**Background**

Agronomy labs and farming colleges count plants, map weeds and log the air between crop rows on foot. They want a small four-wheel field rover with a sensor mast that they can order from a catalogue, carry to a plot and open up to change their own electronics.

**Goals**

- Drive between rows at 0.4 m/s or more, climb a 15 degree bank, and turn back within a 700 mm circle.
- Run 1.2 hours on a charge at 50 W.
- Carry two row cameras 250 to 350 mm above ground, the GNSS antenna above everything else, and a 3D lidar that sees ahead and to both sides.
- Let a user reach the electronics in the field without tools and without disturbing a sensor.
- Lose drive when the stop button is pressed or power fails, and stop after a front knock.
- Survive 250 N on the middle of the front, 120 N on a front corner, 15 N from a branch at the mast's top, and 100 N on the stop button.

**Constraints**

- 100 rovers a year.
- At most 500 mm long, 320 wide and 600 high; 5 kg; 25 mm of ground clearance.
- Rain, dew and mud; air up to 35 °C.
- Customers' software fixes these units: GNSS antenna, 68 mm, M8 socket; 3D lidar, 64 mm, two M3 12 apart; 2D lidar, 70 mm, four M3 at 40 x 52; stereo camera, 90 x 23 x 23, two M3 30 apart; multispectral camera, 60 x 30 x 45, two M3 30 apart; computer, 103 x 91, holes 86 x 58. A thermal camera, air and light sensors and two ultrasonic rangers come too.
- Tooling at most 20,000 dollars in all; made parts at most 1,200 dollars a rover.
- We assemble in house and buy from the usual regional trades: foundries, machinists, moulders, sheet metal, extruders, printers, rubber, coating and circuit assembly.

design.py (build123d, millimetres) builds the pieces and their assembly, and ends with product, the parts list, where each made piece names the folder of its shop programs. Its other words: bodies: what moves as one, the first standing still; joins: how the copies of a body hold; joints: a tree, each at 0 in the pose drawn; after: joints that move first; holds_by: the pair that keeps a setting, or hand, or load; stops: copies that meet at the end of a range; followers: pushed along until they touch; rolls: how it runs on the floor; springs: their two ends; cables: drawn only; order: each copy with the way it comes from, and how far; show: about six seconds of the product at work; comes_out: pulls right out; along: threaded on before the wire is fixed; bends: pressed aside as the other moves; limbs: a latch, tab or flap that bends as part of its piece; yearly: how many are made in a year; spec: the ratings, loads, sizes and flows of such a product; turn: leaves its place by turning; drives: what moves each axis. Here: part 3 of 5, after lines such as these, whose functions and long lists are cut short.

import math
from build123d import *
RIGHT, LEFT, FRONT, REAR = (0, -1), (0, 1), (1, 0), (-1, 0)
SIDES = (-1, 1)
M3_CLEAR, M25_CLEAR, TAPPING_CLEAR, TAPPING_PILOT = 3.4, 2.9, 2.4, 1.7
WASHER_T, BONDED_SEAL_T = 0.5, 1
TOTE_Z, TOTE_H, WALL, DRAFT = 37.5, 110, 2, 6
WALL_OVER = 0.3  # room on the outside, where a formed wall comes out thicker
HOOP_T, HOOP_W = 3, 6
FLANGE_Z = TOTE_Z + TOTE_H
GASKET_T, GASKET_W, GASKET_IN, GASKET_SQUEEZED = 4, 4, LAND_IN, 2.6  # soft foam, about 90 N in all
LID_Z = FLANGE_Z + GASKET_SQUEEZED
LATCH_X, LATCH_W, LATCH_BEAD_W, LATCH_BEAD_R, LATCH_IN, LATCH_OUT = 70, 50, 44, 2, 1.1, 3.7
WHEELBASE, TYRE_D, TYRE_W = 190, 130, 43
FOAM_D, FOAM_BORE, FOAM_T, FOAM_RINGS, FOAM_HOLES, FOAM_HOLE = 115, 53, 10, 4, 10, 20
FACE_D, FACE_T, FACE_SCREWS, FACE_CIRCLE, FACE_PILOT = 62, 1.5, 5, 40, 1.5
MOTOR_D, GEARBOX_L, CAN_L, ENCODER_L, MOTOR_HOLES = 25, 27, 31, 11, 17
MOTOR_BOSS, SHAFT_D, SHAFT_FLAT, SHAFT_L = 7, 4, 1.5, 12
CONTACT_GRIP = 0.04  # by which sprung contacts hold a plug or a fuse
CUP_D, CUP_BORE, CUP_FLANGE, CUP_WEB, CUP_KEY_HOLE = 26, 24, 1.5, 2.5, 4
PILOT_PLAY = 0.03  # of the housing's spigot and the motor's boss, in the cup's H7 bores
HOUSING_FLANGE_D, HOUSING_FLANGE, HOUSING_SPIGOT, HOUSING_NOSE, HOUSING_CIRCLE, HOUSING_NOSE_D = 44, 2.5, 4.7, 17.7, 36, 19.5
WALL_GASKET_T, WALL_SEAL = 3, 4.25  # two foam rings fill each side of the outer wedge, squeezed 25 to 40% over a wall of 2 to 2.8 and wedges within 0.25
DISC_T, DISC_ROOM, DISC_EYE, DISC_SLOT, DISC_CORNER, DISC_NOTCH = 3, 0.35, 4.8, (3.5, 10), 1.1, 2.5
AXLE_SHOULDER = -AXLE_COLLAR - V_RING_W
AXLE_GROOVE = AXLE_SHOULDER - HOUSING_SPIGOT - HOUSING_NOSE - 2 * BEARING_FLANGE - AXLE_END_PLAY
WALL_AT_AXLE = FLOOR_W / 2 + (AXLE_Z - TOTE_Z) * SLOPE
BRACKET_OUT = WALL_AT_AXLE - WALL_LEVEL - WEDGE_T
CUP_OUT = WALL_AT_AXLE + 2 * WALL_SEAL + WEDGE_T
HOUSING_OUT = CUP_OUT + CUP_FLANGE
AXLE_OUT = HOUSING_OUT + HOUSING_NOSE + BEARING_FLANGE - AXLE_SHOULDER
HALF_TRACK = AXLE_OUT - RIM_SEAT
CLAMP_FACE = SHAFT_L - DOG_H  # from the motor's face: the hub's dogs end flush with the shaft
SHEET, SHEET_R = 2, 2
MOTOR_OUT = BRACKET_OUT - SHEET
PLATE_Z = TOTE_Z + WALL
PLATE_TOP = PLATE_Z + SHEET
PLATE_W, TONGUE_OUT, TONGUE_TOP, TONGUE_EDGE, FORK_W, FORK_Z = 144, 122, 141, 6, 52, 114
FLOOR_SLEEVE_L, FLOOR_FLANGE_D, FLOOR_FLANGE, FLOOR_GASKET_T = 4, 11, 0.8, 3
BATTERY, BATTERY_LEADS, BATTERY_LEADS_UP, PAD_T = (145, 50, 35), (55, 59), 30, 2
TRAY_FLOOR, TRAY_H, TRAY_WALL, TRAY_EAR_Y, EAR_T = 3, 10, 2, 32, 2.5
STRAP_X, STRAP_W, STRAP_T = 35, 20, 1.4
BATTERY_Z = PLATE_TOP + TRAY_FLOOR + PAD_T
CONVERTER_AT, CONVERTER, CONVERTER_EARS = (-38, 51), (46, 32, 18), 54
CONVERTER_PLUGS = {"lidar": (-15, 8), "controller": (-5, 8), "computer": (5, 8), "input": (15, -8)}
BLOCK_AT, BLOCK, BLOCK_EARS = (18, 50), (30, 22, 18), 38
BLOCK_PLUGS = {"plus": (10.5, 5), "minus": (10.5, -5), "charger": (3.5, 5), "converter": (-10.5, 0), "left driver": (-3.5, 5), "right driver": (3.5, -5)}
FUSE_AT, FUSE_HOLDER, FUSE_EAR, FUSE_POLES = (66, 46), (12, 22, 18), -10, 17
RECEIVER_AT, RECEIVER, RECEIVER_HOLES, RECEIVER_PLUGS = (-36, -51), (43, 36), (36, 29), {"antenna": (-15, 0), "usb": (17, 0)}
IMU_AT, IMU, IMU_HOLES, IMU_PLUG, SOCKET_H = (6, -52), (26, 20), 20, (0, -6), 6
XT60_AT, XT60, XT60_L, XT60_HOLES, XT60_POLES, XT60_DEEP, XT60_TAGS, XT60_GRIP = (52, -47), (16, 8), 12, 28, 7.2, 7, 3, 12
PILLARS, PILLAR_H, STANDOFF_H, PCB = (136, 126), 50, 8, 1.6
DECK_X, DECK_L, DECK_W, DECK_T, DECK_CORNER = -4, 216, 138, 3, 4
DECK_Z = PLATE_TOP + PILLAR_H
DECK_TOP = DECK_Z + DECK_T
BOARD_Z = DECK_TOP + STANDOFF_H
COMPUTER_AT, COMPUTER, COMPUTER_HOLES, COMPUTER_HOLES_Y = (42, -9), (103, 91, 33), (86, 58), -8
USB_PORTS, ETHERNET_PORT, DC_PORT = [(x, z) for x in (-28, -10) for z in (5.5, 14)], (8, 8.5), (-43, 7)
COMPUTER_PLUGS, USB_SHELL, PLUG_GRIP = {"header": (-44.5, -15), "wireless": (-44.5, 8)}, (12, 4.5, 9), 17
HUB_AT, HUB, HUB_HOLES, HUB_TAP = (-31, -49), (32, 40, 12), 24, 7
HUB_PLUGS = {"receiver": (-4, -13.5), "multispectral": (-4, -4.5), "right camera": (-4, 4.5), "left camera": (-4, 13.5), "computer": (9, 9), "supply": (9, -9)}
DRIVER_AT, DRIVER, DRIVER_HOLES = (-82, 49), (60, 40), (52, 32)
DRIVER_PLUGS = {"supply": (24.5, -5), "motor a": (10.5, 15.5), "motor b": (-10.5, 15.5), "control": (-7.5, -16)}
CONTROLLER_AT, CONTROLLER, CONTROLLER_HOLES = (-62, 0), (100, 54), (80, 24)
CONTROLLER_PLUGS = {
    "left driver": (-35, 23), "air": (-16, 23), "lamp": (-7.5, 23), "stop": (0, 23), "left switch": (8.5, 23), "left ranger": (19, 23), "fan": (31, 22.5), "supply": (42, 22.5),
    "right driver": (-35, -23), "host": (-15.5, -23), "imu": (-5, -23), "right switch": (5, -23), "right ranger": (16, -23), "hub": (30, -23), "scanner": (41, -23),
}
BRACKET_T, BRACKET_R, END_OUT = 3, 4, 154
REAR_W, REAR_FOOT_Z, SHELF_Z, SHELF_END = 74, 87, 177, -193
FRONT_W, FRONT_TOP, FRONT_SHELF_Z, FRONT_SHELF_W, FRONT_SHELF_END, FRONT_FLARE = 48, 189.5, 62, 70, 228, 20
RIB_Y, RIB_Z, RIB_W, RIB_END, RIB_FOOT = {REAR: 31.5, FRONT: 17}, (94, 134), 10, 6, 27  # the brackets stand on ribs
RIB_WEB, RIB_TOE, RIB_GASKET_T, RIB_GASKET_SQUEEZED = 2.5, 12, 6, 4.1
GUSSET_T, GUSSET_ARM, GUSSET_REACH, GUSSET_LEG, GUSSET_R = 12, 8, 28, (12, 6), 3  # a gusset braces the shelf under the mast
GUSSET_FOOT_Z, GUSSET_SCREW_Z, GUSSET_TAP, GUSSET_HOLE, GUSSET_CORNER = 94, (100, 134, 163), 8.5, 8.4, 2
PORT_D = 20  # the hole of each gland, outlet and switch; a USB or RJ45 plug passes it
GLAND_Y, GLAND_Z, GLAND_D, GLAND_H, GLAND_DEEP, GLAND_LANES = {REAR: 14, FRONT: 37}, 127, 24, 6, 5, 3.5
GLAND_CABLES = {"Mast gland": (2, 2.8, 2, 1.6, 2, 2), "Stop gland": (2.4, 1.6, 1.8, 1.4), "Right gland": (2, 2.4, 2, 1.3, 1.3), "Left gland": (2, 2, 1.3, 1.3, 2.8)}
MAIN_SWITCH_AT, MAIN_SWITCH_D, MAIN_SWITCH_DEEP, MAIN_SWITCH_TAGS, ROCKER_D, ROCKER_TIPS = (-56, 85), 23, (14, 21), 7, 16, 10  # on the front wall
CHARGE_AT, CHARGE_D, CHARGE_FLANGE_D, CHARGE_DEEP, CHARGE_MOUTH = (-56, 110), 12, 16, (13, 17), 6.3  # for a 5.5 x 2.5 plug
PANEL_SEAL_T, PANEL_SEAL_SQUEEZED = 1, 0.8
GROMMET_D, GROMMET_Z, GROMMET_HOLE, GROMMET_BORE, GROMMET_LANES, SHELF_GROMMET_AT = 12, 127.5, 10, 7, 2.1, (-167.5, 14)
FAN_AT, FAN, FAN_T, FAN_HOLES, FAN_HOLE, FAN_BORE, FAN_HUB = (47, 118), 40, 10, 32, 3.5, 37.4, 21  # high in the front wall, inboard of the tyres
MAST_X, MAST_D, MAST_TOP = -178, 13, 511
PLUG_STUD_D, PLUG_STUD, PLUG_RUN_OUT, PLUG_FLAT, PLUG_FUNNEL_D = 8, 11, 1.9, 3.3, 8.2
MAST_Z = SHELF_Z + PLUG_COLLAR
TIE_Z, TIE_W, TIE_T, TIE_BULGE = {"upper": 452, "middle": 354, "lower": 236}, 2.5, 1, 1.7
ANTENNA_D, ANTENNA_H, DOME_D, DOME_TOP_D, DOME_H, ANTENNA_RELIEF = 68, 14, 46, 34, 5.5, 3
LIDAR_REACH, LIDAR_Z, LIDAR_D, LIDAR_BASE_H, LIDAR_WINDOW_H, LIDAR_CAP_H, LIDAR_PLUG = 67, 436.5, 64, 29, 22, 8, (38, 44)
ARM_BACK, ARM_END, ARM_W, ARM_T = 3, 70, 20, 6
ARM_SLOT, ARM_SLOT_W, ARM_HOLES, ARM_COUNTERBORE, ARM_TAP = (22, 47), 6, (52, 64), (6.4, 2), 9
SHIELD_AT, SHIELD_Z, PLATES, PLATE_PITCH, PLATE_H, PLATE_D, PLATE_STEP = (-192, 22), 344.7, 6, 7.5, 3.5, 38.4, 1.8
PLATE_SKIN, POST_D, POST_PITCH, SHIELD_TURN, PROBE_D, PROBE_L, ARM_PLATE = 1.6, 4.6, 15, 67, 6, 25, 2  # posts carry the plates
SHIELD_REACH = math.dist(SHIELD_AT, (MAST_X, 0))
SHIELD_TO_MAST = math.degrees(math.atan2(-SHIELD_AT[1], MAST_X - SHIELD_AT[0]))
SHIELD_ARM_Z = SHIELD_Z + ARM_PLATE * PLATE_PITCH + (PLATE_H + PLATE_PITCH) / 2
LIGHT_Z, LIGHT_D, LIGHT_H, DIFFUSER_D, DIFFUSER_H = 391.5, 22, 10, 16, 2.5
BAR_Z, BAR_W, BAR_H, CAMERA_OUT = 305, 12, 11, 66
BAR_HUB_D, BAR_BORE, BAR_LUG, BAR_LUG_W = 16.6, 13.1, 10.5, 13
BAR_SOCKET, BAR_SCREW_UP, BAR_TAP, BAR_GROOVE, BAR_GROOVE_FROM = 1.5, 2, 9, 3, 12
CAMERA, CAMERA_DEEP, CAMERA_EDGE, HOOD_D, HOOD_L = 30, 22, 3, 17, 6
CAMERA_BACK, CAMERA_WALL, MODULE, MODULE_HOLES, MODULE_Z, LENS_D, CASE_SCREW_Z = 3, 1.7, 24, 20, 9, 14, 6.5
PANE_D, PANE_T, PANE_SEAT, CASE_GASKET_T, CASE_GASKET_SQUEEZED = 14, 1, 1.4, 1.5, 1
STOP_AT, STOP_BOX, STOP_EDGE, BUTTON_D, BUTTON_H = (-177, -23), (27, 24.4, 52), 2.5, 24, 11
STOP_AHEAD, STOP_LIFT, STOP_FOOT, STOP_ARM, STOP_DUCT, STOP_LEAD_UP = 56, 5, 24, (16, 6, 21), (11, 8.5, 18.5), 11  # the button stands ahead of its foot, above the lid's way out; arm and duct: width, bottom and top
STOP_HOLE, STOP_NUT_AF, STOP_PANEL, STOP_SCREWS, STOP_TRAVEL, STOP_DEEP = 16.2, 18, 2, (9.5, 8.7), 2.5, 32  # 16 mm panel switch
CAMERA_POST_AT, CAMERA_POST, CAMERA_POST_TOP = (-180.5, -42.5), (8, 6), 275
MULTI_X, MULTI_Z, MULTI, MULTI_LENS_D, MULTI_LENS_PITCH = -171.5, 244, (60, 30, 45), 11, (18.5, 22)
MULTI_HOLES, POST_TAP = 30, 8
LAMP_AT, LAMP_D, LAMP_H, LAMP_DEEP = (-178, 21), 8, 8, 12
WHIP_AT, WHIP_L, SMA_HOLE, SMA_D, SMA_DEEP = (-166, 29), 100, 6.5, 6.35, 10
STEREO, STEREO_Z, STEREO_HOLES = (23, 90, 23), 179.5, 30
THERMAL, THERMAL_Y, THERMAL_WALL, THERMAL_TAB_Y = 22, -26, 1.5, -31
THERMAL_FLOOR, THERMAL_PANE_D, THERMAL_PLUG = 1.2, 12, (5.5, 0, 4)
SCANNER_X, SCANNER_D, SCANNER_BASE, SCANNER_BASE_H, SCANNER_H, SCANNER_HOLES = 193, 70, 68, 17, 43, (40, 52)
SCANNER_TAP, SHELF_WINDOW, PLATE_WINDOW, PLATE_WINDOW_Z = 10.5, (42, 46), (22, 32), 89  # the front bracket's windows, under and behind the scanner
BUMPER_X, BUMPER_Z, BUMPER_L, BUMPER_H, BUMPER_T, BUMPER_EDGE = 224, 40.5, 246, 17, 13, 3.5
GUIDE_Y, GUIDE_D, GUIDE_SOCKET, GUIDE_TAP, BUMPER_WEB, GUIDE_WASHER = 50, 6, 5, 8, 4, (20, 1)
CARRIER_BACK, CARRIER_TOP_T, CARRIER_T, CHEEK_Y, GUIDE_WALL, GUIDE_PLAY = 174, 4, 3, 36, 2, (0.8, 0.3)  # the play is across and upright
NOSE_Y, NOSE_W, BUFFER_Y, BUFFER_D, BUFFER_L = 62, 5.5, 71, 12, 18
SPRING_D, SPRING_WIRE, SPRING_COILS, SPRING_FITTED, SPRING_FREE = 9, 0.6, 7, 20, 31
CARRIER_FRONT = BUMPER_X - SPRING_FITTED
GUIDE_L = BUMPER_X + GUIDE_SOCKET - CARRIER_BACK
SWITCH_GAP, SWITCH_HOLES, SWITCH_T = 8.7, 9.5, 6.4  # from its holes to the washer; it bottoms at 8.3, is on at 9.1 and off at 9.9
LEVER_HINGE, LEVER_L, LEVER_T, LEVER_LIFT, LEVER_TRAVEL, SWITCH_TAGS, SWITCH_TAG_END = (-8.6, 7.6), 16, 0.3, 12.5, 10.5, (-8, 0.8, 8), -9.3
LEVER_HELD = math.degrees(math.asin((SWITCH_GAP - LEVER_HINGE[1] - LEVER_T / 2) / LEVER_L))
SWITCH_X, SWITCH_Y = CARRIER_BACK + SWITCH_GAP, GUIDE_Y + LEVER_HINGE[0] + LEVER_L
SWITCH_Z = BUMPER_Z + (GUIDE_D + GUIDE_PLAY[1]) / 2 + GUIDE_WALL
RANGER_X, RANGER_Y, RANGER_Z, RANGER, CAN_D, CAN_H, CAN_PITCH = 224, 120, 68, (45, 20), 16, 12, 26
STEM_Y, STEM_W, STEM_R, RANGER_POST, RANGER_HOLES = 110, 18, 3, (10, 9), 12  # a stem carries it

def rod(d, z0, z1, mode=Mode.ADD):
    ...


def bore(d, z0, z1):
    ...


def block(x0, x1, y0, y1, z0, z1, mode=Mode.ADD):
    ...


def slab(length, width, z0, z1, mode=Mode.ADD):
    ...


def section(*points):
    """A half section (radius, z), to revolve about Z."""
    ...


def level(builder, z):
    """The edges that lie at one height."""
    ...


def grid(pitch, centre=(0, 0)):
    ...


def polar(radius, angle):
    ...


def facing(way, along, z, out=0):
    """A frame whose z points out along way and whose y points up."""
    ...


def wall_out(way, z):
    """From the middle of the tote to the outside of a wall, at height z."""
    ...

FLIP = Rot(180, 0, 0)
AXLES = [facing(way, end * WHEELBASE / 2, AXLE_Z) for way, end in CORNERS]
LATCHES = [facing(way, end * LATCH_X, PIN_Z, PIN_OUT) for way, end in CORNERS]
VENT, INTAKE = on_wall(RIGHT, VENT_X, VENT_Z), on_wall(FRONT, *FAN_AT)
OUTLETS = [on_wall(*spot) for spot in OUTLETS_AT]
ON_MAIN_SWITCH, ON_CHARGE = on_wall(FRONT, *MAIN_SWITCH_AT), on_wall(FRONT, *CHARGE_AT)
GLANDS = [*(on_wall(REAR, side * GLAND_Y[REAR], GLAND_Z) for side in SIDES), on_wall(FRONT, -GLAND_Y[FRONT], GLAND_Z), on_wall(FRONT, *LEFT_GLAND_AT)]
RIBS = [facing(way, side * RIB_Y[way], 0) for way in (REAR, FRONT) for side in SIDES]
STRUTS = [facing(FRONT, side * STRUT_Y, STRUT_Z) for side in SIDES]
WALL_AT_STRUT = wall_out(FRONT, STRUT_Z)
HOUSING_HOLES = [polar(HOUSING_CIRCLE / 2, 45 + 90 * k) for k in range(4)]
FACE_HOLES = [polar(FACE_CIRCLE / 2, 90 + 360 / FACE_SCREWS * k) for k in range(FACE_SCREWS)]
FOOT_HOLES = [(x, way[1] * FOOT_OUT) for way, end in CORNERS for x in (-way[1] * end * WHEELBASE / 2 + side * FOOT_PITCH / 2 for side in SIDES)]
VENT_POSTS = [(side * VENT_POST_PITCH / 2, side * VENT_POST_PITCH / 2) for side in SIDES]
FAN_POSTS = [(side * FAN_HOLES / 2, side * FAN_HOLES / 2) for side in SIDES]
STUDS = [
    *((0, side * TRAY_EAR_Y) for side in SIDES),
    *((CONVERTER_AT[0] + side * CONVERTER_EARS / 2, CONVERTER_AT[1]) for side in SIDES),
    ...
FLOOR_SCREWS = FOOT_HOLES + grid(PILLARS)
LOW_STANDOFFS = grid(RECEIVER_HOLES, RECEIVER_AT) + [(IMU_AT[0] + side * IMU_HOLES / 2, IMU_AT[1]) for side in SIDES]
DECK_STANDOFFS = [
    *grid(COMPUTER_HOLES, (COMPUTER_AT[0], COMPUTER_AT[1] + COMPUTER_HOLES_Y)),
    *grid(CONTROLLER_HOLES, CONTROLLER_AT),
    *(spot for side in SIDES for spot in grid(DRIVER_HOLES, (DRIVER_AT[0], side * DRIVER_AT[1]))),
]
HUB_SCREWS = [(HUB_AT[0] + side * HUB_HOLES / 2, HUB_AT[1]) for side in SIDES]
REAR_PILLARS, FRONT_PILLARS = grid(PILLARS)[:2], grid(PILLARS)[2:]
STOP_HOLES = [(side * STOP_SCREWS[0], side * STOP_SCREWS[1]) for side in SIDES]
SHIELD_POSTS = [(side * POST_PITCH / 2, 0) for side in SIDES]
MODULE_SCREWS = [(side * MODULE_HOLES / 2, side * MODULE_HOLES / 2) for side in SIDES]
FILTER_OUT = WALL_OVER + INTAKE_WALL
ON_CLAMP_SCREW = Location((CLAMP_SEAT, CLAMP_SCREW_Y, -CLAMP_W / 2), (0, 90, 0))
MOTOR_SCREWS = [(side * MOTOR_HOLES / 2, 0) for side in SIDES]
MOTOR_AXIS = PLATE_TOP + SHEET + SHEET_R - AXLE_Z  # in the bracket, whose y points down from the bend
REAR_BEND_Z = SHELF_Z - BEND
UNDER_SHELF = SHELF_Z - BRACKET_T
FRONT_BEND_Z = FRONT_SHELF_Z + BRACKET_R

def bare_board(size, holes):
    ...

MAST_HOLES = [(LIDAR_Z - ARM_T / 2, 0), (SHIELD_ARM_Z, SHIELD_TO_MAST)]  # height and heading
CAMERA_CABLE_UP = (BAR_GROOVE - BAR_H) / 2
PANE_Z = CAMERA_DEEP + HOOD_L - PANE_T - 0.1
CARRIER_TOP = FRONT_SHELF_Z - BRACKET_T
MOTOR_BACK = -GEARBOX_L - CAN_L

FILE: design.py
MOTOR_PLUG = (0, MOTOR_D / 2 - 1.5, MOTOR_BACK - ENCODER_L / 2)


def make_motor_case():
    """Gearbox and motor can; the mounting face lies on z = 0."""
    with BuildPart() as case:
        rod(MOTOR_D, -GEARBOX_L, 0)
        rod(MOTOR_D - 0.6, MOTOR_BACK, -GEARBOX_L)
        chamfer(level(case, MOTOR_BACK), 0.6)
        rod(MOTOR_BOSS - PILOT_PLAY, 0, 2.5)
        bore(SHAFT_D + 0.06, -6, 2.5)
        with Locations(*MOTOR_SCREWS):
            bore(3, -6, 0)
    return case.part


def make_motor_encoder():
    with BuildPart() as encoder:
        rod(MOTOR_D - 5, MOTOR_BACK - ENCODER_L, MOTOR_BACK)
        fillet(level(encoder, MOTOR_BACK - ENCODER_L), 1.5)
        with Locations((0, 0, MOTOR_PLUG[2])):
            block(-5.5, 5.5, 0, MOTOR_PLUG[1], -2.5, 2.5)  # six-pole socket
    return encoder.part


def make_motor_shaft():
    with BuildPart() as shaft:
        rod(SHAFT_D, -5.9, SHAFT_L)
        chamfer(level(shaft, SHAFT_L), 0.3)
        block(SHAFT_FLAT, SHAFT_D, -SHAFT_D, SHAFT_D, 2.6, SHAFT_L, Mode.SUBTRACT)
    return shaft.part


def lanes(count, radius):
    return [polar(radius, -360 / count * k) for k in range(count)]


def make_gland(cables):
    """Slit, so that it closes round leads that have their plugs on; it is then pushed into the wall, on which its head lies at z = 0. The slits are left out"""
    neck, under = PORT_D / 2 + 0.2, -WALL + 0.2
    with BuildPart() as gland:
        revolve(section((0, GLAND_H), (GLAND_D / 2 - 4, GLAND_H), (GLAND_D / 2, 2), (GLAND_D / 2, 0), (neck, 0), (neck, under), (neck + 0.6, under), (neck - 1.2, -GLAND_DEEP), (neck - 3, -GLAND_DEEP),
                        (neck - 3, 0), (0, 0)), Axis.Z)
        fillet(level(gland, GLAND_H), 3)
        for d, lane in zip(cables, lanes(len(cables), GLAND_LANES)):
            with Locations(lane):
                bore(d, 0, GLAND_H)
    return gland.part


def make_outlet():
    """A louvred snap plug; its head lies on z = 0, and its mesh is left out"""
    body, under = PORT_D / 2, -WALL - WALL_OVER - 0.1
    with BuildPart() as outlet:
        revolve(section((body - 1, 1.2), (body + 1.5, 1.2), (body + 1.5, 0), (body, 0), (body, under), (body + 0.4, under), (body - 0.4, under - 2), (body - 1, under - 2)), Axis.Z)
        with PolarLocations(0, 4, angular_range=180):
            slab(2 * PORT_D, 1.5, under - 2, 0, Mode.SUBTRACT)
        with BuildSketch():
            with GridLocations(0, 3.6, 1, 4):
                Rectangle(PORT_D, 0.8)
            Circle(body, mode=Mode.INTERSECT)
        extrude(amount=1.2)
    return outlet.part


def make_grommet():
    """A split snap bushing; its head lies on z = 0."""
    inside, body, under = GROMMET_BORE / 2, GROMMET_HOLE / 2, -BRACKET_T - 0.1
    with BuildPart() as grommet:
        revolve(section((inside, 1.5), (GROMMET_D / 2, 1.5), (GROMMET_D / 2, 0), (body, 0), (body, under), (body + 0.4, under), (body - 0.5, under - 2), (inside, under - 2)), Axis.Z)
        fillet(level(grommet, 1.5), 0.6)
    return grommet.part


def make_fan_frame():
    """The air leaves past its struts, at z = 0."""
    with BuildPart() as frame:
        with BuildSketch():
            RectangleRounded(FAN, FAN, 3.5)
            Circle(FAN_BORE / 2, mode=Mode.SUBTRACT)
            with Locations(*grid((FAN_HOLES, FAN_HOLES))):
                Circle(FAN_HOLE / 2, mode=Mode.SUBTRACT)
        extrude(amount=FAN_T)
        rod(FAN_HUB, 0, 2)
        with PolarLocations(0, 3, -90):
            block(FAN_HUB / 2 - 1, FAN_BORE / 2 + 0.5, -1.9, 1.9, 0, 2)
        rod(3, 2, FAN_T - 2)
    return frame.part


def make_fan_rotor():
    with BuildPart() as rotor:
        with Locations(*(Rot(0, 0, 360 / 7 * k) * Location(((FAN_HUB + FAN_BORE) / 4, 0, 6), (32, 0, 0)) for k in range(7))):
            Box((FAN_BORE - FAN_HUB) / 2 + 4, 9, 0.8)
        rod(FAN_BORE - 1.4, 2.4, FAN_T - 0.5, Mode.INTERSECT)
        rod(FAN_HUB, 2.4, FAN_T - 0.5)
        bore(3.06, 2, FAN_T - 1.95)
    return rotor.part


# Bought: supply and electronics


def rounded_box(length, width, z0, z1, radius):
    with BuildPart() as box:
        slab(length, width, z0, z1)
        fillet(box.edges(), radius)
    return box.part


def make_battery():
    return rounded_box(*BATTERY[:2], 0, BATTERY[2], 2)


def eared(size, ears, plugs):
    """A potted unit with screw ears, and sockets on top."""
    with BuildPart() as unit:
        with BuildSketch():
            RectangleRounded(*size[:2], 2)
        extrude(amount=size[2] - 3)
        for x in ears:
            with BuildSketch():
                SlotCenterPoint((x / 2, 0), (x, 0), 8)
                with Locations((x, 0)):
                    Circle(M3_CLEAR / 2, mode=Mode.SUBTRACT)
            extrude(amount=EAR_T)
        with Locations(*plugs):
            slab(6, 4.6, size[2] - 3, size[2])
    return unit.part


def make_converter():
    return eared(CONVERTER, [side * CONVERTER_EARS / 2 for side in SIDES], CONVERTER_PLUGS.values())


def make_terminal_block():
    return eared(BLOCK, [side * BLOCK_EARS / 2 for side in SIDES], BLOCK_PLUGS.values())


def make_fuse_holder():
    with BuildPart() as holder:
        add(eared(FUSE_HOLDER, [FUSE_EAR], [(0, side * FUSE_POLES / 2) for side in SIDES]))
        slab(0.8, 10.9, FUSE_HOLDER[2] - 10.5, FUSE_HOLDER[2], Mode.SUBTRACT)
    return holder.part


def make_fuse():
    """Mini blade fuse"""
    with BuildPart() as fuse:
        slab(3.8, 10.9, 0, 8.8)
        with Locations(*((0, side * 4.05) for side in SIDES)):
            slab(0.8 + CONTACT_GRIP, 2.8, -7.5, 0)
    return fuse.part


def xt60_shape(grow):
    with BuildSketch() as shape:
        RectangleRounded(XT60[0] + 2 * grow, XT60[1] + 2 * grow, 2 + grow)
    return shape.sketch


XT60_UP = XT60[1] / 2 + 1


def make_battery_socket():
    """XT60 in a screw-down holder; its mouth is at x = 0."""
    with BuildPart() as socket:
        block(0, XT60_L, -XT60[0] / 2 - 1, XT60[0] / 2 + 1, 0, 2 * XT60_UP)
        with BuildSketch():
            with Locations((XT60_L / 2, 0)):
                SlotCenterToCenter(XT60_HOLES, 8, rotation=90)
        extrude(amount=EAR_T)
        with Locations(*((XT60_L / 2, side * XT60_HOLES / 2) for side in SIDES)):
            bore(M3_CLEAR, 0, EAR_T)
        extrude(Plane.YZ * Pos(0, XT60_UP) * xt60_shape(-1), amount=XT60_DEEP, mode=Mode.SUBTRACT)
        with Locations(*(Location((XT60_L, side * XT60_POLES / 2, XT60_UP), (0, 90, 0)) for side in SIDES)):
            rod(4.4, 0, XT60_TAGS)
    return socket.part


def make_battery_plug():
    with BuildPart() as plug:
        extrude(xt60_shape(0), amount=XT60_GRIP)
        extrude(xt60_shape(CONTACT_GRIP / 2 - 1), amount=0.5 - XT60_DEEP)
    return plug.part


def make_main_switch():
    """Its bezel lies on z = 0, and two wings snap in behind the wall."""
    body, under = PORT_D / 2 - 0.1, -PANEL_SEAL_SQUEEZED - WALL - 0.05
    with BuildPart() as switch:
        rod(MAIN_SWITCH_D, 0, 2)
        fillet(level(switch, 2), 1)
        rod(2 * body, -MAIN_SWITCH_DEEP[0], 0)
        with PolarLocations(0, 2):
            block(body - 2.2, body, -3, 3, under - 7, under + 0.5, Mode.SUBTRACT)
        with BuildSketch(Plane.XZ):
            for side in SIDES:
                Polygon(*[(side * r, z) for r, z in ((body - 1, under - 7.5), (body - 0.2, under - 7.5), (body + 0.7, under), (body - 0.3, under))][::side], align=None)
        extrude(amount=2, both=True)
        Sphere(ROCKER_D / 2 + 0.05, mode=Mode.SUBTRACT)
        with Locations(*((side * MAIN_SWITCH_TAGS / 2, 0) for side in SIDES)):
            slab(0.8, 4.8, -MAIN_SWITCH_DEEP[1], -MAIN_SWITCH_DEEP[0])
    return switch.part


def make_main_rocker():
    with BuildPart() as rocker:
        Sphere(ROCKER_D / 2)
        with Locations(Rot(ROCKER_TIPS, 0, 0)):
            slab(ROCKER_D, ROCKER_D, -ROCKER_D / 4, 3, Mode.INTERSECT)
    return rocker.part


def make_charge_socket():
    """Its flange lies on z = 0."""
    with BuildPart() as socket:
        rod(CHARGE_FLANGE_D, 0, 2)
        chamfer(level(socket, 2), 0.5)
        rod(CHARGE_D, -CHARGE_DEEP[0], 0)
        bore(CHARGE_MOUTH, -8, 2)
        rod(2.45, -8, -2.5)
        with Locations(*((side * 3, 0) for side in SIDES)):
            slab(0.5, 2.2, -CHARGE_DEEP[1], -CHARGE_DEEP[0])
    return socket.part


def make_charge_cap():
    with BuildPart() as cap:
        rod(CHARGE_FLANGE_D, 0, 2)
        block(-3, 3, -CHARGE_FLANGE_D / 2 - 5, 0, 0, 2)
        fillet(level(cap, 2), 0.6)
        rod(CHARGE_MOUTH + 0.6, -4, 0)
    return cap.part


def module(size, holes, chip, sockets):
    """A bought board with its chip and upright sockets."""
    with BuildPart() as board:
        add(bare_board(size, holes))
        slab(*chip, PCB, PCB + 2.4)
        with Locations(*sockets):
            slab(6, 6, PCB, PCB + SOCKET_H)
    return board.part


def make_receiver():
    return module(RECEIVER, grid(RECEIVER_HOLES), (17, 22), RECEIVER_PLUGS.values())


def make_imu():
    return module(IMU, [(side * IMU_HOLES / 2, 0) for side in SIDES], (5, 4), [IMU_PLUG])


def on_computer(x, z):
    """A port's mouth, on the computer's +y edge."""
    return facing(LEFT, -x, z, COMPUTER[1] / 2)


def make_computer_board():
    with BuildPart() as board:
        add(module(COMPUTER[:2], grid(COMPUTER_HOLES, (0, COMPUTER_HOLES_Y)), (70, 45), COMPUTER_PLUGS.values()))
        for x, width, height in [*((x, 14.5, 18) for x in {x for x, _ in USB_PORTS}), (ETHERNET_PORT[0], 16, 15), (DC_PORT[0], 9, 12)]:
            block(x - width / 2, x + width / 2, COMPUTER[1] / 2 - 17, COMPUTER[1] / 2, PCB, height)
        with Locations(*(on_computer(*port) for port in USB_PORTS)):
            slab(*USB_SHELL[:2], -USB_SHELL[2], 0, Mode.SUBTRACT)
        with Locations(on_computer(*ETHERNET_PORT)):
            slab(11.7, 8, -12, 0, Mode.SUBTRACT)
        with Locations(on_computer(*DC_PORT)):
            bore(5.5, -9, 0)
    return board.part


def make_computer_cooler():
    """Finned sink with its fan, on the computer's module."""
    foot, top = PCB + 2.4, COMPUTER[2]
    with BuildPart() as cooler:
        slab(64, 44, foot, foot + 8)
        with GridLocations(4.2, 0, 16, 1):
            slab(1, 44, foot, top - 8)
        slab(42, 42, top - 8, top)
        bore(39, top - 7, top)
        rod(18, top - 7, top - 0.5)
        with Locations(*(Rot(0, 0, 40 * k) * Location((13.5, 0, top - 3.8), (35, 0, 0)) for k in range(9))):
            Box(10, 8, 0.6)
    return cooler.part


def make_hub():
    with BuildPart() as hub:
        add(rounded_box(*HUB[:2], 0, HUB[2] - 3, 1.5))
        with Locations(*HUB_PLUGS.values()):
            slab(6, 4.6, HUB[2] - 3, HUB[2])
        with Locations(*((side * HUB_HOLES / 2, 0) for side in SIDES)):
            bore(3, 0, HUB_TAP)
    return hub.part


def make_usb_plug():
    with BuildPart() as plug:
        add(rounded_box(15.5, 7.8, 0, PLUG_GRIP, 1.2))
        slab(USB_SHELL[0], USB_SHELL[1] + CONTACT_GRIP, 0.5 - USB_SHELL[2], 0)
    return plug.part


def make_ethernet_plug():
    with BuildPart() as plug:
        add(rounded_box(13.5, 10.5, 0, PLUG_GRIP, 1))
        slab(11.7, 8 + CONTACT_GRIP, -11.5, 0)
    return plug.part


def make_power_plug():
    with BuildPart() as plug:
        rod(9, 0, PLUG_GRIP)
        fillet(level(plug, PLUG_GRIP), 2)
        rod(5.5 + CONTACT_GRIP, -8.5, 0)
    return plug.part


# Bought: sensors and controls


def make_antenna():
    top = ANTENNA_H + DOME_H
    with BuildPart() as antenna:
        revolve(section((0, 0), (ANTENNA_D / 2, 0), (ANTENNA_D / 2, ANTENNA_H), (DOME_D / 2, ANTENNA_H), (DOME_TOP_D / 2, top), (0, top)), Axis.Z)
        fillet(level(antenna, top), 8)
        fillet(antenna.edges().filter_by(GeomType.CIRCLE).filter_by(lambda e: e.radius > DOME_D / 2 + 1), 0.8)
        bore(PLUG_STUD_D, 0, PLUG_STUD + 2)
        bore(PLUG_STUD_D + 0.4, 0, ANTENNA_RELIEF)
    return antenna.part


def make_lidar_base():
    with BuildPart() as base:
        rod(LIDAR_D, 0, LIDAR_BASE_H)
        fillet(base.edges().filter_by(GeomType.CIRCLE), 0.8)
        block(LIDAR_PLUG[0] - LIDAR_REACH, LIDAR_PLUG[1] - LIDAR_REACH, 0.2 - ARM_SLOT_W / 2, ARM_SLOT_W / 2 - 0.2, 0.3 - ARM_T, 0)  # elbow plug
        with Locations(*((x - LIDAR_REACH, 0) for x in ARM_HOLES)):
            bore(3, 0, 6)
    return base.part


def make_lidar_window():
    with BuildPart() as window:
        rod(LIDAR_D - 3, 0, LIDAR_WINDOW_H)
        fillet(window.edges().filter_by(GeomType.CIRCLE), 1.5)
    return window.part


def make_lidar_cap():
    with BuildPart() as cap:
        rod(LIDAR_D - 1.5, 0, LIDAR_CAP_H)
        fillet(cap.edges().filter_by(GeomType.CIRCLE), 1)
    return cap.part


def make_light_sensor():
    with BuildPart() as sensor:
        rod(LIGHT_D, 0, LIGHT_H)
        rod(DIFFUSER_D, LIGHT_H, LIGHT_H + DIFFUSER_H)
        with Locations(*SHIELD_POSTS):
            bore(2.5, 0, 7)
    return sensor.part


PROBE_THREAD = 5.6


def make_air_probe():
    """Its collar stands on the lowest plate."""
    with BuildPart() as probe:
        rod(PROBE_D, -PROBE_THREAD, PROBE_L - PROBE_THREAD)
        rod(PROBE_D + 1.6, 0, 2)
        chamfer(level(probe, PROBE_L - PROBE_THREAD), 0.6)
    return probe.part


MODULE_T = 1.2


def make_camera_module():
    front = PANE_Z - PANE_SEAT - MODULE_Z - 0.3
    with BuildPart() as camera:
        with BuildSketch():
            RectangleRounded(MODULE, MODULE, 1.5)
            with Locations(*MODULE_SCREWS):
                Circle(TAPPING_CLEAR / 2, mode=Mode.SUBTRACT)
        extrude(amount=MODULE_T)
        rod(LENS_D, MODULE_T, front)
        bore(LENS_D - 4, front - 0.4, front)
    return camera.part


MULTI_LENSES = [(k * MULTI_LENS_PITCH[0], MULTI_LENS_PITCH[1] / 2) for k in (-1, 0, 1)] + [(side * MULTI_LENS_PITCH[0] / 2, -MULTI_LENS_PITCH[1] / 2) for side in SIDES]
MULTI_SCREWS = [(CAMERA_POST_AT[0] - MULTI_X, side * MULTI_HOLES / 2) for side in SIDES]


def make_multispectral_body():
    with BuildPart() as body:
        add(rounded_box(MULTI[0], MULTI[2], 0, MULTI[1], 2.5))
        with Locations(*MULTI_SCREWS):
            bore(3, 0, 8)
    return body.part


def make_buffer():
    with BuildPart() as buffer:
        rod(BUFFER_D, 0, BUFFER_L)
        fillet(level(buffer, BUFFER_L), 2)
    return buffer.part


def make_lens(d, height):
    with BuildPart() as lens:
        rod(d, 0, height)
        fillet(level(lens, height), 0.4)
    return lens.part


def make_stop_switch():
    """The panel's face lies on z = 0."""
    with BuildPart() as switch:
        rod(BUTTON_D - 1.6, 0, BUTTON_H / 2)
        rod(16, -10, 0)
        rod(15, 4 - STOP_DEEP, -10)
        with Locations(*((side * 3.5, 0) for side in SIDES)):
            slab(3, 7, -STOP_DEEP, 4 - STOP_DEEP)
    return switch.part


def make_stop_head():
    with BuildPart() as head:
        rod(BUTTON_D, STOP_TRAVEL, BUTTON_H)
        fillet(level(head, BUTTON_H), 1)
        bore(BUTTON_D - 1.5, 0, BUTTON_H / 2 + STOP_TRAVEL + 0.5)
    return head.part


def make_lamp():
    with BuildPart() as lamp:
        rod(LAMP_D + 2, 0, LAMP_H)
        fillet(level(lamp, LAMP_H), 2)
        rod(LAMP_D, -LAMP_DEEP, 0)
    return lamp.part


def make_whip():
    with BuildPart() as whip:
        revolve(section((0, -SMA_DEEP), (SMA_D / 2, -SMA_DEEP), (SMA_D / 2, 0), (4.5, 0), (4.5, 20), (3.8, 24), (2.8, WHIP_L), (0, WHIP_L)), Axis.Z)
        fillet(level(whip, WHIP_L), 2)
    return whip.part


STEREO_TAPS = [*((side * STEREO_HOLES / 2, 0) for side in SIDES), (THERMAL_TAB_Y, 0)]
STEREO_LENSES = [(-32, 0), (-18, 0), (2, 0), (32, 0)]  # colour, right, projector, left


def make_stereo_camera():
    with BuildPart() as camera:
        add(rounded_box(STEREO[1], STEREO[2], 0, STEREO[0], 2.2))
        with Locations(*STEREO_TAPS):
            bore(3, 0, 5)
        with Locations(Location((0, -STEREO[2] / 2, STEREO[0] / 2), (-90, 0, 0))):  # 1/4-20 tripod socket
            bore(6.35, 0, 6)
    return camera.part


def make_thermal_core():
    side = THERMAL / 2 - THERMAL_WALL - 0.2
    with BuildPart() as core:
        block(-side, 3, -side, side, THERMAL_FLOOR, THERMAL - THERMAL_WALL - 0.1)
        block(3, 7, -5, 0, THERMAL_FLOOR, THERMAL_FLOOR + 3.5)
        with Locations(Location((0, 0, THERMAL / 2 - 1), (0, 90, 0))):
            rod(11, 3, side - PANE_T)
    return core.part


def make_scanner_base():
    with BuildPart() as base:
        with BuildSketch():
            RectangleRounded(SCANNER_BASE, SCANNER_BASE, 6)
        extrude(amount=SCANNER_BASE_H)
        fillet(level(base, SCANNER_BASE_H), 2)
        chamfer(level(base, 0), 1.5)
        rod(20, SCANNER_BASE_H, SCANNER_BASE_H + 8)
        with Locations(*grid(SCANNER_HOLES)):
            bore(3, 0, SCANNER_TAP)
    return base.part


def make_scanner_turret():
    with BuildPart() as turret:
        rod(SCANNER_D, SCANNER_BASE_H + 1, SCANNER_H)
        fillet(level(turret, SCANNER_H), 1)
        bore(20.1, SCANNER_BASE_H, SCANNER_BASE_H + 8.05)
        with Locations(*(Location((0, side * 9, SCANNER_H - 11), (0, 90, 0)) for side in SIDES)):  # laser and receiver
            bore(9, SCANNER_D / 2 - 6, SCANNER_D)
    return turret.part


def make_switch_case():
    with BuildPart() as case:
        block(-9.9, 9.9, -2.9, 7.3, 0, SWITCH_T)
        chamfer(case.edges().filter_by(Axis.Z), 0.4)
        with Locations(*((x, 0) for x in SWITCH_TAGS)):
            block(-0.25, 0.25, SWITCH_TAG_END, -2.9, SWITCH_T / 4, 0.75 * SWITCH_T)
        with Locations(*((side * SWITCH_HOLES / 2, 0) for side in SIDES)):
            bore(2.35, 0, SWITCH_T)
        with Locations((*LEVER_HINGE, SWITCH_T / 2)):
            bore(1.3, -1.9, 1.9)
    return case.part


def make_switch_lever():
    with BuildPart() as lever:
        with Locations(Location((*LEVER_HINGE, SWITCH_T / 2), (0, 0, LEVER_HELD))):
            rod(1.2, -1.8, 1.8)
            block(0, LEVER_L, -LEVER_T / 2, LEVER_T / 2, -1.8, 1.8)
    return lever.part


def make_ranger_board():
    with BuildPart() as board:
        slab(*RANGER, 0, PCB)
        with Locations(*((0, side * RANGER_HOLES / 2) for side in SIDES)):
            bore(TAPPING_CLEAR, 0, PCB)
    return board.part


def make_ranger_can():
    with BuildPart() as can:
        rod(CAN_D, 0, CAN_H)
        fillet(level(can, CAN_H), 0.8)
        bore(CAN_D - 3.5, CAN_H - 1, CAN_H)
    return can.part


# Where everything stands. A fastener's z points the way from which it comes.


def each(frames, *places):
    """Every place in every frame; a place is a Location or a point."""
    return [frame * (place if isinstance(place, Location) else Pos(*place)) for frame in frames for place in places]


def spots(points, z, turn=Location()):
    return [Pos(x, y, z) * turn for x, y in points]


WHEELS = each(AXLES, (0, 0, HALF_TRACK))
MOTORS = each(AXLES, (0, 0, MOTOR_OUT))
BEARINGS = each(AXLES, (0, 0, HOUSING_OUT + HOUSING_NOSE), Pos(0, 0, HOUSING_OUT - HOUSING_SPIGOT) * FLIP)
COUPLINGS = each(MOTORS, (0, 0, CLAMP_FACE))
UNDER_PLATE = spots(FLOOR_SCREWS, PLATE_Z, FLIP)
WALL_RINGS = [(0, 0, (k + 0.5) * WALL_SEAL / 2 - WALL_GASKET_T / 2) for k in range(2)]  # a gasket is drawn at its free thickness, in what it presses on

RIB_MIDDLE = sum(RIB_Z) / 2
ON_FAN = INTAKE * Location((0, 0, -WALL - FAN_T), (0, 0, 180))
ON_ROCKER = ON_MAIN_SWITCH * Pos(0, 0, PANEL_SEAL_SQUEEZED)
REAR_GROMMETS = [facing(REAR, side * GLAND_Y[REAR], GROMMET_Z, END_OUT + BRACKET_T) for side in SIDES]
ON_COMPUTER = Pos(*COMPUTER_AT, BOARD_Z)
ON_DRIVERS = [Pos(DRIVER_AT[0], -DRIVER_AT[1], BOARD_Z) * Rot(0, 0, 180), Pos(*DRIVER_AT, BOARD_Z)]
LOW_BOARD_Z = PLATE_Z + STANDOFF_H
ON_SHIELD = Pos(*SHIELD_AT, SHIELD_Z) * Rot(0, 0, SHIELD_TURN)
ON_SHIELD_ARM = Pos(*SHIELD_AT, SHIELD_ARM_Z) * Rot(0, 0, SHIELD_TO_MAST)
ON_LIDAR = Pos(MAST_X + LIDAR_REACH, 0, LIDAR_Z)
ROW_CAMERAS = [facing(RIGHT, MAST_X, BAR_Z, CAMERA_OUT), facing(LEFT, -MAST_X, BAR_Z, CAMERA_OUT)]
ON_MULTI = facing(RIGHT, MULTI_X, MULTI_Z, CAMERA_POST[1] / 2 - CAMERA_POST_AT[1])
ON_STOP = Pos(STOP_AT[0] + STOP_AHEAD, STOP_AT[1], SHELF_Z + STOP_BOX[2])
ON_STEREO = facing(FRONT, 0, STEREO_Z, END_OUT + BRACKET_T)
ON_THERMAL = Pos(END_OUT + BRACKET_T + STEREO[0] / 2, THERMAL_Y, STEREO_Z + STEREO[2] / 2)
ON_SCANNER = Pos(SCANNER_X, 0, FRONT_SHELF_Z)
GUIDES = [facing(FRONT, side * GUIDE_Y, BUMPER_Z, BUMPER_X) for side in SIDES]
SWITCHES = [Location(Plane((SWITCH_X, side * SWITCH_Y, SWITCH_Z + SWITCH_T / 2), (0, -side, 0), (0, 0, -side))) * Pos(0, 0, -SWITCH_T / 2) for side in SIDES]
IN_THERMAL = THERMAL / 2 - THERMAL_WALL
RANGERS = [facing(FRONT, side * RANGER_Y, RANGER_Z, RANGER_X) for side in SIDES]

PLACES = {
    "Tote": [Pos(0, 0, TOTE_Z)],
    "Rim hoop": [Pos(0, 0, FLANGE_Z - WALL - HOOP_T)],
    "Lid": [Pos(0, 0, LID_Z)],
    "Lid frame": [Pos(0, 0, LID_Z)],
    "Lid gasket": [Pos(0, 0, FLANGE_Z + 0.75 * (GASKET_SQUEEZED - GASKET_T))],
    "Latch": LATCHES,
    "Latch base": LATCHES,
    "Latch pin": each(LATCHES, *(Location((end * LATCH_W / 2, 0, 0), (0, end * 90, 0)) for end in SIDES)),
    "Vent cap": [VENT],
    "Vent washer": each([VENT], *spots(VENT_POSTS, -WALL, FLIP)),
    "Vent screw": each([VENT], *spots(VENT_POSTS, -WALL - WASHER_T, FLIP)),
    "Outlet": each(OUTLETS, (0, 0, WALL_OVER)),
    "Intake hood": [INTAKE],
    "Vent filter": [INTAKE * Pos(0, 0, FILTER_OUT)],
    "Fan frame": [ON_FAN],
    "Fan rotor": [ON_FAN],
    "Fan screw": each([INTAKE], *spots(FAN_POSTS, -WALL - FAN_T, FLIP)),
    "Main switch": [ON_ROCKER],
    "Main rocker": [ON_ROCKER],
    "Switch seal": [ON_MAIN_SWITCH],
    "Charge socket": [ON_CHARGE * Pos(0, 0, PANEL_SEAL_SQUEEZED)],
    "Charge seal": [ON_CHARGE],
    "Charge nut": [ON_CHARGE * Pos(0, 0, -WALL) * FLIP],
    "Charge cap": [ON_CHARGE * Pos(0, 0, PANEL_SEAL_SQUEEZED + 2)],
    **{name: [place] for name, place in zip(GLAND_CABLES, GLANDS)},
    "Grommet": [*REAR_GROMMETS, Pos(*SHELF_GROMMET_AT, SHELF_Z), Pos(*STOP_AT, SHELF_Z)],
    "Tyre": WHEELS,
    "Tyre foam": each(WHEELS, *((0, 0, (k - FOAM_RINGS / 2) * FOAM_T) for k in range(FOAM_RINGS))),
    "Rim": WHEELS,
    "Rim insert": each(WHEELS, *spots(FACE_HOLES, TYRE_W / 2)),
    "Wheel face": each(WHEELS, (0, 0, TYRE_W / 2)),
    "Face screw": each(WHEELS, *spots(FACE_HOLES, TYRE_W / 2 + FACE_T)),
    "Wheel bolt": each(WHEELS, (0, 0, TYRE_W / 2 + FACE_T)),
    "Axle": each(AXLES, (0, 0, AXLE_OUT)),
    "V-ring": each(AXLES, (0, 0, AXLE_OUT + AXLE_SHOULDER)),
    "Circlip": each(AXLES, Pos(0, 0, AXLE_OUT + AXLE_GROOVE) * FLIP),
    "Coupling hub": COUPLINGS,
    "Coupling screw": each(COUPLINGS, ON_CLAMP_SCREW),
    "Coupling disc": each(COUPLINGS, (0, 0, DISC_ROOM)),
    "Bearing outer ring": BEARINGS,
    "Bearing inner ring": BEARINGS,
    "Bearing housing": each(AXLES, (0, 0, HOUSING_OUT)),
    "Housing seal": each(AXLES, *spots(HOUSING_HOLES, HOUSING_OUT + HOUSING_FLANGE)),
    "Housing screw": each(AXLES, *spots(HOUSING_HOLES, HOUSING_OUT + HOUSING_FLANGE + BONDED_SEAL_T)),
    "Housing sleeve": each(AXLES, *spots(HOUSING_HOLES, BRACKET_OUT)),
    "Wall wedge": each(AXLES, (0, 0, BRACKET_OUT), Pos(0, 0, CUP_OUT - WALL_SEAL) * FLIP),
    "Wall gasket": each(each(AXLES, Pos(0, 0, WALL_AT_AXLE + WALL_SEAL / 2) * Rot(DRAFT, 0, 0) * Pos(0, 0, -WALL_SEAL / 2), (0, 0, CUP_OUT - WALL_SEAL)), *WALL_RINGS),
    "Motor bracket": each(AXLES, Pos(0, MOTOR_AXIS, BRACKET_OUT) * FLIP),
    "Housing nut": each(MOTORS, *spots(HOUSING_HOLES, 0, FLIP)),
    "Foot nut": spots(FOOT_HOLES, PLATE_TOP + SHEET),
    "Floor sleeve": UNDER_PLATE,
    "Floor gasket": each(UNDER_PLATE, (0, 0, (WALL + FLOOR_SLEEVE_L - FLOOR_GASKET_T) / 2)),
    "Floor seal": each(UNDER_PLATE, (0, 0, FLOOR_SLEEVE_L + FLOOR_FLANGE)),
    "Floor screw": each(UNDER_PLATE, (0, 0, FLOOR_SLEEVE_L + FLOOR_FLANGE + BONDED_SEAL_T)),
    "Motor case": MOTORS,
    "Motor encoder": MOTORS,
    "Motor shaft": MOTORS,
    "Motor cup": MOTORS,
    "Motor screw": each(MOTORS, *spots(MOTOR_SCREWS, CUP_WEB)),
    "Floor plate": [Pos(0, 0, PLATE_Z)],
    "Floor stud": spots(STUDS, PLATE_Z),
    "Floor standoff": spots(LOW_STANDOFFS, PLATE_Z),
    "Floor nut": spots(STUDS, PLATE_TOP + EAR_T),
    "Inner rib": each(RIBS, (0, RIB_Z[0], TONGUE_OUT)),
    "Rear rib": each(RIBS[:2], (0, RIB_Z[0], END_OUT)),
    "Front rib": each(RIBS[2:], (0, RIB_Z[0], END_OUT)),
    "Rib gasket": each(RIBS, Location((0, RIB_MIDDLE, wall_out(REAR, RIB_MIDDLE) + RIB_GASKET_SQUEEZED / 2), (DRAFT, 0, 0)) * Pos(0, 0, -RIB_GASKET_T / 2)),
    "Rib spacer": each(RIBS, *(Pos(0, z, TONGUE_OUT) * FLIP for z in RIB_Z)) + each(STRUTS, (0, 0, END_OUT)),
    "Rib screw": each(RIBS, *(Pos(0, z, TONGUE_OUT - SHEET) * FLIP for z in RIB_Z)),
    "Strut gasket": each(STRUTS, Location((0, 0, WALL_AT_STRUT + RIB_GASKET_SQUEEZED / 2), (DRAFT, 0, 0)) * Pos(0, 0, -RIB_GASKET_T / 2)),
    "Strut screw": each(STRUTS, Pos(0, 0, TONGUE_OUT - SHEET) * FLIP) + each(STRUTS, (0, 0, END_OUT + CARRIER_T)),
    "Bracket stud": each(RIBS, *(Pos(0, z, END_OUT + BRACKET_T) * FLIP for z in RIB_Z)),
    "Rear bracket": [facing(REAR, 0, REAR_BEND_Z, END_OUT)],
    "Mast gusset": [Location(Plane((-END_OUT - BRACKET_T, -GUSSET_T / 2, UNDER_SHELF), (-1, 0, 0), (0, 1, 0)))],
    "Gusset screw": [facing(REAR, 0, z, END_OUT) * FLIP for z in GUSSET_SCREW_Z],
    "Front bracket": [facing(FRONT, 0, FRONT_BEND_Z, END_OUT) * Rot(0, 0, 180)],
    "Battery tray": [Pos(0, 0, PLATE_TOP)],
    "Battery pad": [Pos(0, 0, PLATE_TOP + TRAY_FLOOR)],
    "Battery": [Pos(0, 0, BATTERY_Z)],
    "Battery strap": [Pos(side * STRAP_X, 0, PLATE_TOP) for side in SIDES],
    "Converter": [Pos(*CONVERTER_AT, PLATE_TOP)],
    "Terminal block": [Pos(*BLOCK_AT, PLATE_TOP)],
    "Fuse holder": [Pos(*FUSE_AT, PLATE_TOP)],
    "Fuse": [Pos(*FUSE_AT, PLATE_TOP + FUSE_HOLDER[2] - 3)],
    "GNSS receiver": [Pos(*RECEIVER_AT, LOW_BOARD_Z)],
    "IMU": [Pos(*IMU_AT, LOW_BOARD_Z)],
    "Module screw": spots(LOW_STANDOFFS, LOW_BOARD_Z + PCB),
    "Pillar": spots(grid(PILLARS), PLATE_TOP),
    "Pillar screw": spots(FRONT_PILLARS, DECK_TOP),
    "Keyhole screw": spots(REAR_PILLARS, DECK_Z),
    "Deck": [Pos(0, 0, DECK_Z)],
    "Deck standoff": spots(DECK_STANDOFFS, DECK_TOP),
    "Standoff screw": spots(DECK_STANDOFFS, DECK_Z, FLIP),
    "Board screw": spots(DECK_STANDOFFS, BOARD_Z + PCB),
    "Driver board": ON_DRIVERS,
    "Controller board": [Pos(*CONTROLLER_AT, BOARD_Z)],
    "Computer board": [ON_COMPUTER],
    "Computer cooler": [ON_COMPUTER],
    "USB hub": [Pos(*HUB_AT, DECK_TOP)],
    "Hub screw": spots(HUB_SCREWS, DECK_Z, FLIP),
    "USB plug": each([ON_COMPUTER], *(on_computer(*port) for port in USB_PORTS)),
    "Ethernet plug": [ON_COMPUTER * on_computer(*ETHERNET_PORT)],
    "Power plug": [ON_COMPUTER * on_computer(*DC_PORT)],
    "Battery socket": [Pos(*XT60_AT, PLATE_TOP)],
    "Battery plug": [Pos(*XT60_AT, PLATE_TOP) * facing(REAR, 0, XT60_UP)],
    "Mast": [Pos(MAST_X, 0, MAST_Z)],
    "Mast plug": [Pos(MAST_X, 0, MAST_TOP)],
    "Mast foot": [Pos(MAST_X, 0, SHELF_Z) * FLIP],
    "Mast nut": [Pos(MAST_X, 0, UNDER_SHELF - GUSSET_ARM) * Rot(0, 0, 30) * FLIP],
    "Mast screw": [Pos(MAST_X, 0, z) * Rot(0, 0, heading or 180) * Rot(0, 90, 0) * Pos(0, 0, MAST_D / 2) for z, heading in MAST_HOLES],
    "Mast tie": [Pos(MAST_X, 0, TIE_Z["upper"]) * Rot(0, 0, 247)],
    "Cable tie": [Pos(MAST_X, 0, TIE_Z["middle"]) * Rot(0, 0, 212), Pos(MAST_X, 0, TIE_Z["lower"]) * Rot(0, 0, 20)],
    "GNSS antenna": [Pos(MAST_X, 0, MAST_TOP)],
    "Lidar arm": [Pos(MAST_X, 0, LIDAR_Z)],
    "Lidar base": [ON_LIDAR],
    "Lidar window": [ON_LIDAR * Pos(0, 0, LIDAR_BASE_H)],
    "Lidar cap": [ON_LIDAR * Pos(0, 0, LIDAR_BASE_H + LIDAR_WINDOW_H)],
    "Lidar screw": spots([(MAST_X + x, 0) for x in ARM_HOLES], LIDAR_Z - ARM_T + ARM_COUNTERBORE[1], FLIP),
    **{name: [ON_SHIELD * Pos(0, 0, k * PLATE_PITCH)] for k, name in enumerate([*(f"Shield plate {letter}" for letter in "ABCDE"), "Shield roof"])},
    "Shield arm": [ON_SHIELD_ARM],
    "Shield insert": [ON_SHIELD_ARM * Location((SHIELD_REACH - MAST_D / 2, 0, 0), (0, 90, 0))],
    "Shield screw": each([ON_SHIELD], *spots(SHIELD_POSTS, PLATE_H - PLATE_SKIN, FLIP)),
    "Air probe": [ON_SHIELD * Pos(0, 0, PLATE_H)],
    "Probe nut": [ON_SHIELD * Location((0, 0, PLATE_H - PLATE_SKIN), (180, 0, 30))],
    "Light sensor": [ON_SHIELD * Pos(0, 0, LIGHT_Z - SHIELD_Z)],
    "Crossbar": [Pos(MAST_X, 0, BAR_Z)],
    "Crossbar screw": [Location((MAST_X + BAR_LUG, 0, BAR_Z), (0, 90, 0))],
    "Camera back": ROW_CAMERAS,
    "Camera case": ROW_CAMERAS,
    "Camera module": each(ROW_CAMERAS, (0, 0, MODULE_Z)),
    "Camera pane": each(ROW_CAMERAS, (0, 0, PANE_Z)),
    "Camera gasket": each(ROW_CAMERAS, (0, 0, CAMERA_BACK)),
    "Cable seal": [*each(ROW_CAMERAS, (0, CAMERA_CABLE_UP, BAR_SOCKET)), ON_THERMAL * Location(THERMAL_PLUG, (-90, 0, 0)) * Pos(0, 0, IN_THERMAL)],
    "Back washer": each(ROW_CAMERAS, (0, BAR_SCREW_UP, CAMERA_BACK + BAR_SOCKET)),
    "Back screw": each(ROW_CAMERAS, (0, BAR_SCREW_UP, CAMERA_BACK + BAR_SOCKET + WASHER_T)),
    "Camera screw": each(ROW_CAMERAS, *spots(MODULE_SCREWS, MODULE_Z + MODULE_T)),
    "Case screw": each(ROW_CAMERAS, Location((0, -CAMERA / 2, CASE_SCREW_Z), (90, 0, 0))),
    "Camera post": [Pos(*CAMERA_POST_AT, SHELF_Z)],
    "Post screw": spots([CAMERA_POST_AT], UNDER_SHELF, FLIP),
    "Multispectral body": [ON_MULTI],
    "Multispectral lens": each([ON_MULTI], *spots(MULTI_LENSES, MULTI[1])),
    "Multispectral screw": each([ON_MULTI], *spots(MULTI_SCREWS, -CAMERA_POST[1], FLIP)),
    "Stop box": [Pos(*STOP_AT, SHELF_Z)],
    "Stop switch": [ON_STOP],
    "Stop head": [ON_STOP],
    "Stop nut": [ON_STOP * Pos(0, 0, -STOP_PANEL) * FLIP],
    "Stop screw": each([Pos(*STOP_AT)], *spots(STOP_HOLES, UNDER_SHELF, FLIP)),
    "Status lamp": [Pos(*LAMP_AT, SHELF_Z)],
    "Lamp nut": spots([LAMP_AT], UNDER_SHELF, FLIP),
    "Wireless antenna": [Pos(*WHIP_AT, SHELF_Z)],
    "Antenna nut": spots([WHIP_AT], UNDER_SHELF, FLIP),
    "Stereo camera": [ON_STEREO],
    "Stereo lens": each([ON_STEREO], *spots(STEREO_LENSES, STEREO[0])),
    "Stereo screw": each([ON_STEREO], *spots(STEREO_TAPS[:2], -BRACKET_T, FLIP)),
    "Thermal case": [ON_THERMAL],
    "Thermal core": [ON_THERMAL],
    "Thermal pane": [ON_THERMAL * Location((IN_THERMAL - PANE_T, 0, THERMAL / 2 - 1), (0, 90, 0))],
    "Thermal floor": [ON_THERMAL],
    "Thermal screw": each([ON_STEREO], *spots(STEREO_TAPS[2:], -BRACKET_T, FLIP)),
    "Scanner base": [ON_SCANNER],
    "Scanner turret": [ON_SCANNER],
    "Scanner screw": spots(grid(SCANNER_HOLES, (SCANNER_X, 0)), CARRIER_TOP - CARRIER_TOP_T, FLIP),
    "Bumper carrier": [Pos(SCANNER_X, 0, CARRIER_TOP)],
    "Bumper": [Pos(BUMPER_X, 0, BUMPER_Z)],
    "Bumper facing": [facing(FRONT, 0, BUMPER_Z, BUMPER_X + BUMPER_T)],
    "Guide rod": each(GUIDES, (0, 0, GUIDE_SOCKET)),
    "Guide screw": each(GUIDES, (0, 0, GUIDE_SOCKET + BUMPER_WEB)),
    "Guide washer": each(GUIDES, Pos(0, 0, GUIDE_SOCKET - GUIDE_L) * FLIP),
    "Washer screw": each(GUIDES, Pos(0, 0, GUIDE_SOCKET - GUIDE_L - GUIDE_WASHER[1]) * FLIP),
    "Bumper buffer": [facing(FRONT, side * BUFFER_Y, BUMPER_Z, CARRIER_FRONT) for side in SIDES],
    "Bumper spring": each(GUIDES, (0, 0, -SPRING_FITTED)),
    "Switch case": SWITCHES,
    "Switch lever": SWITCHES,
    "Switch screw": [Pos(SWITCH_X, side * (SWITCH_Y + SWITCH_HOLES / 2), SWITCH_Z + SWITCH_T) for side in SIDES],
    "Ranger board": RANGERS,
    "Ranger can": each(RANGERS, *((side * CAN_PITCH / 2, 0, PCB) for side in SIDES)),
    "Ranger screw": each(RANGERS, *(Pos(0, side * RANGER_HOLES / 2) * FLIP for side in SIDES)),
}


def placed(name, piece):
    return [place * piece for place in PLACES[name]]


# Cables


def cable(d, colour, *corners, end_on="frame"):
    """Straight runs, with each corner rounded to four diameters where there is room."""
    corners = [Vector(corner) for corner in corners]
    runs = [b - a for a, b in zip(corners, corners[1:])]
    wanted = [0, *(4 * d * math.tan(math.radians(a.get_angle(b)) / 2) for a, b in zip(runs, runs[1:])), 0]
    share = [min(1, run.length / max(a + b, 0.01)) for run, a, b in zip(runs, wanted, wanted[1:])]
    cut = [0, *(want * min(a, b) for want, a, b in zip(wanted[1:], share, share[1:])), 0]
    through = []
    for k, run in enumerate(runs):
        way = run.normalized()
        for point in (corners[k] + way * cut[k], corners[k + 1] - way * cut[k + 1]):
            if not through or (point - Vector(through[-1][1])).length > 0.5:
                through.append(["frame", listed(point), listed(way)])
    through[-1][0] = end_on
    return {"d": d, "finish": f"{colour} rubber", "through": through}


def listed(vector):
    return [round(value, 3) for value in vector]


def at(frame, x=0, y=0, z=0):
    return (frame * Pos(x, y, z)).position


def rise(point, z):
    return [point, (point.X, point.Y, z)]


def drop(point, z):
    return rise(point, z)[::-1]


def by_mast(heading, z, off):
    x, y = polar(MAST_D / 2 + off, heading)
    return MAST_X + x, y, z


def side_gap(x, side, z0, z1):
    """Between the deck's edge and the wall."""
    return [(x, side * (DECK_W / 2 + 6), z) for z in (z0, z1)]


def through_gland(gland, lane, inward=28):
    """From outside the tote to the inside, by one hole of a gland."""
    u, v = lanes(len([*GLAND_CABLES.values()][gland]), 1)[lane]
    hole = lambda z: at(GLANDS[gland], u * GLAND_LANES, v * GLAND_LANES, z)
    if gland == 3:  # it rises between the deck and the fan
        return [hole(GLAND_H + 18), *rise(hole(-14 - 2 * lane), FLANGE_Z - 2 * lane)]
    if gland == 2:
        return [hole(GLAND_H + 18), hole(-inward)]
    ring = lambda z: at(REAR_GROMMETS[gland], u * GROMMET_LANES, v * GROMMET_LANES, z)
    return [ring(10), ring(-BRACKET_T - 3), hole(GLAND_H + 2), hole(-inward)]


def down_mast(d, heading, lane):
    """Under the lower tie, through the shelf, and into the tote."""
    u, v = lanes(6, GROMMET_LANES)[lane]
    x, y = SHELF_GROMMET_AT[0] + v, SHELF_GROMMET_AT[1] - u
    return [*(by_mast(heading, TIE_Z["lower"] + up, d / 2) for up in (6, -6)), by_mast(heading / 2 + 25, SHELF_Z + 35, d / 2 + 2), (x, y, SHELF_Z + 14), (x, y, UNDER_SHELF - 10), *through_gland(0, lane)]


def socket(frame, spot):
    return at(frame, *spot, PCB)


def controller(name):
    return socket(PLACES["Controller board"][0], CONTROLLER_PLUGS[name])


def driver(side, name):
    return socket(ON_DRIVERS[side > 0], DRIVER_PLUGS[name])


def converter(name):
    return at(PLACES["Converter"][0], *CONVERTER_PLUGS[name], CONVERTER[2])


def terminal(name):
    return at(PLACES["Terminal block"][0], *BLOCK_PLUGS[name], BLOCK[2])


def fuse_pole(side):
    return at(PLACES["Fuse holder"][0], 0, side * FUSE_POLES / 2, FUSE_HOLDER[2])


def xt60(side, x):
    return at(PLACES["Battery socket"][0], x, side * XT60_POLES / 2, XT60_UP)
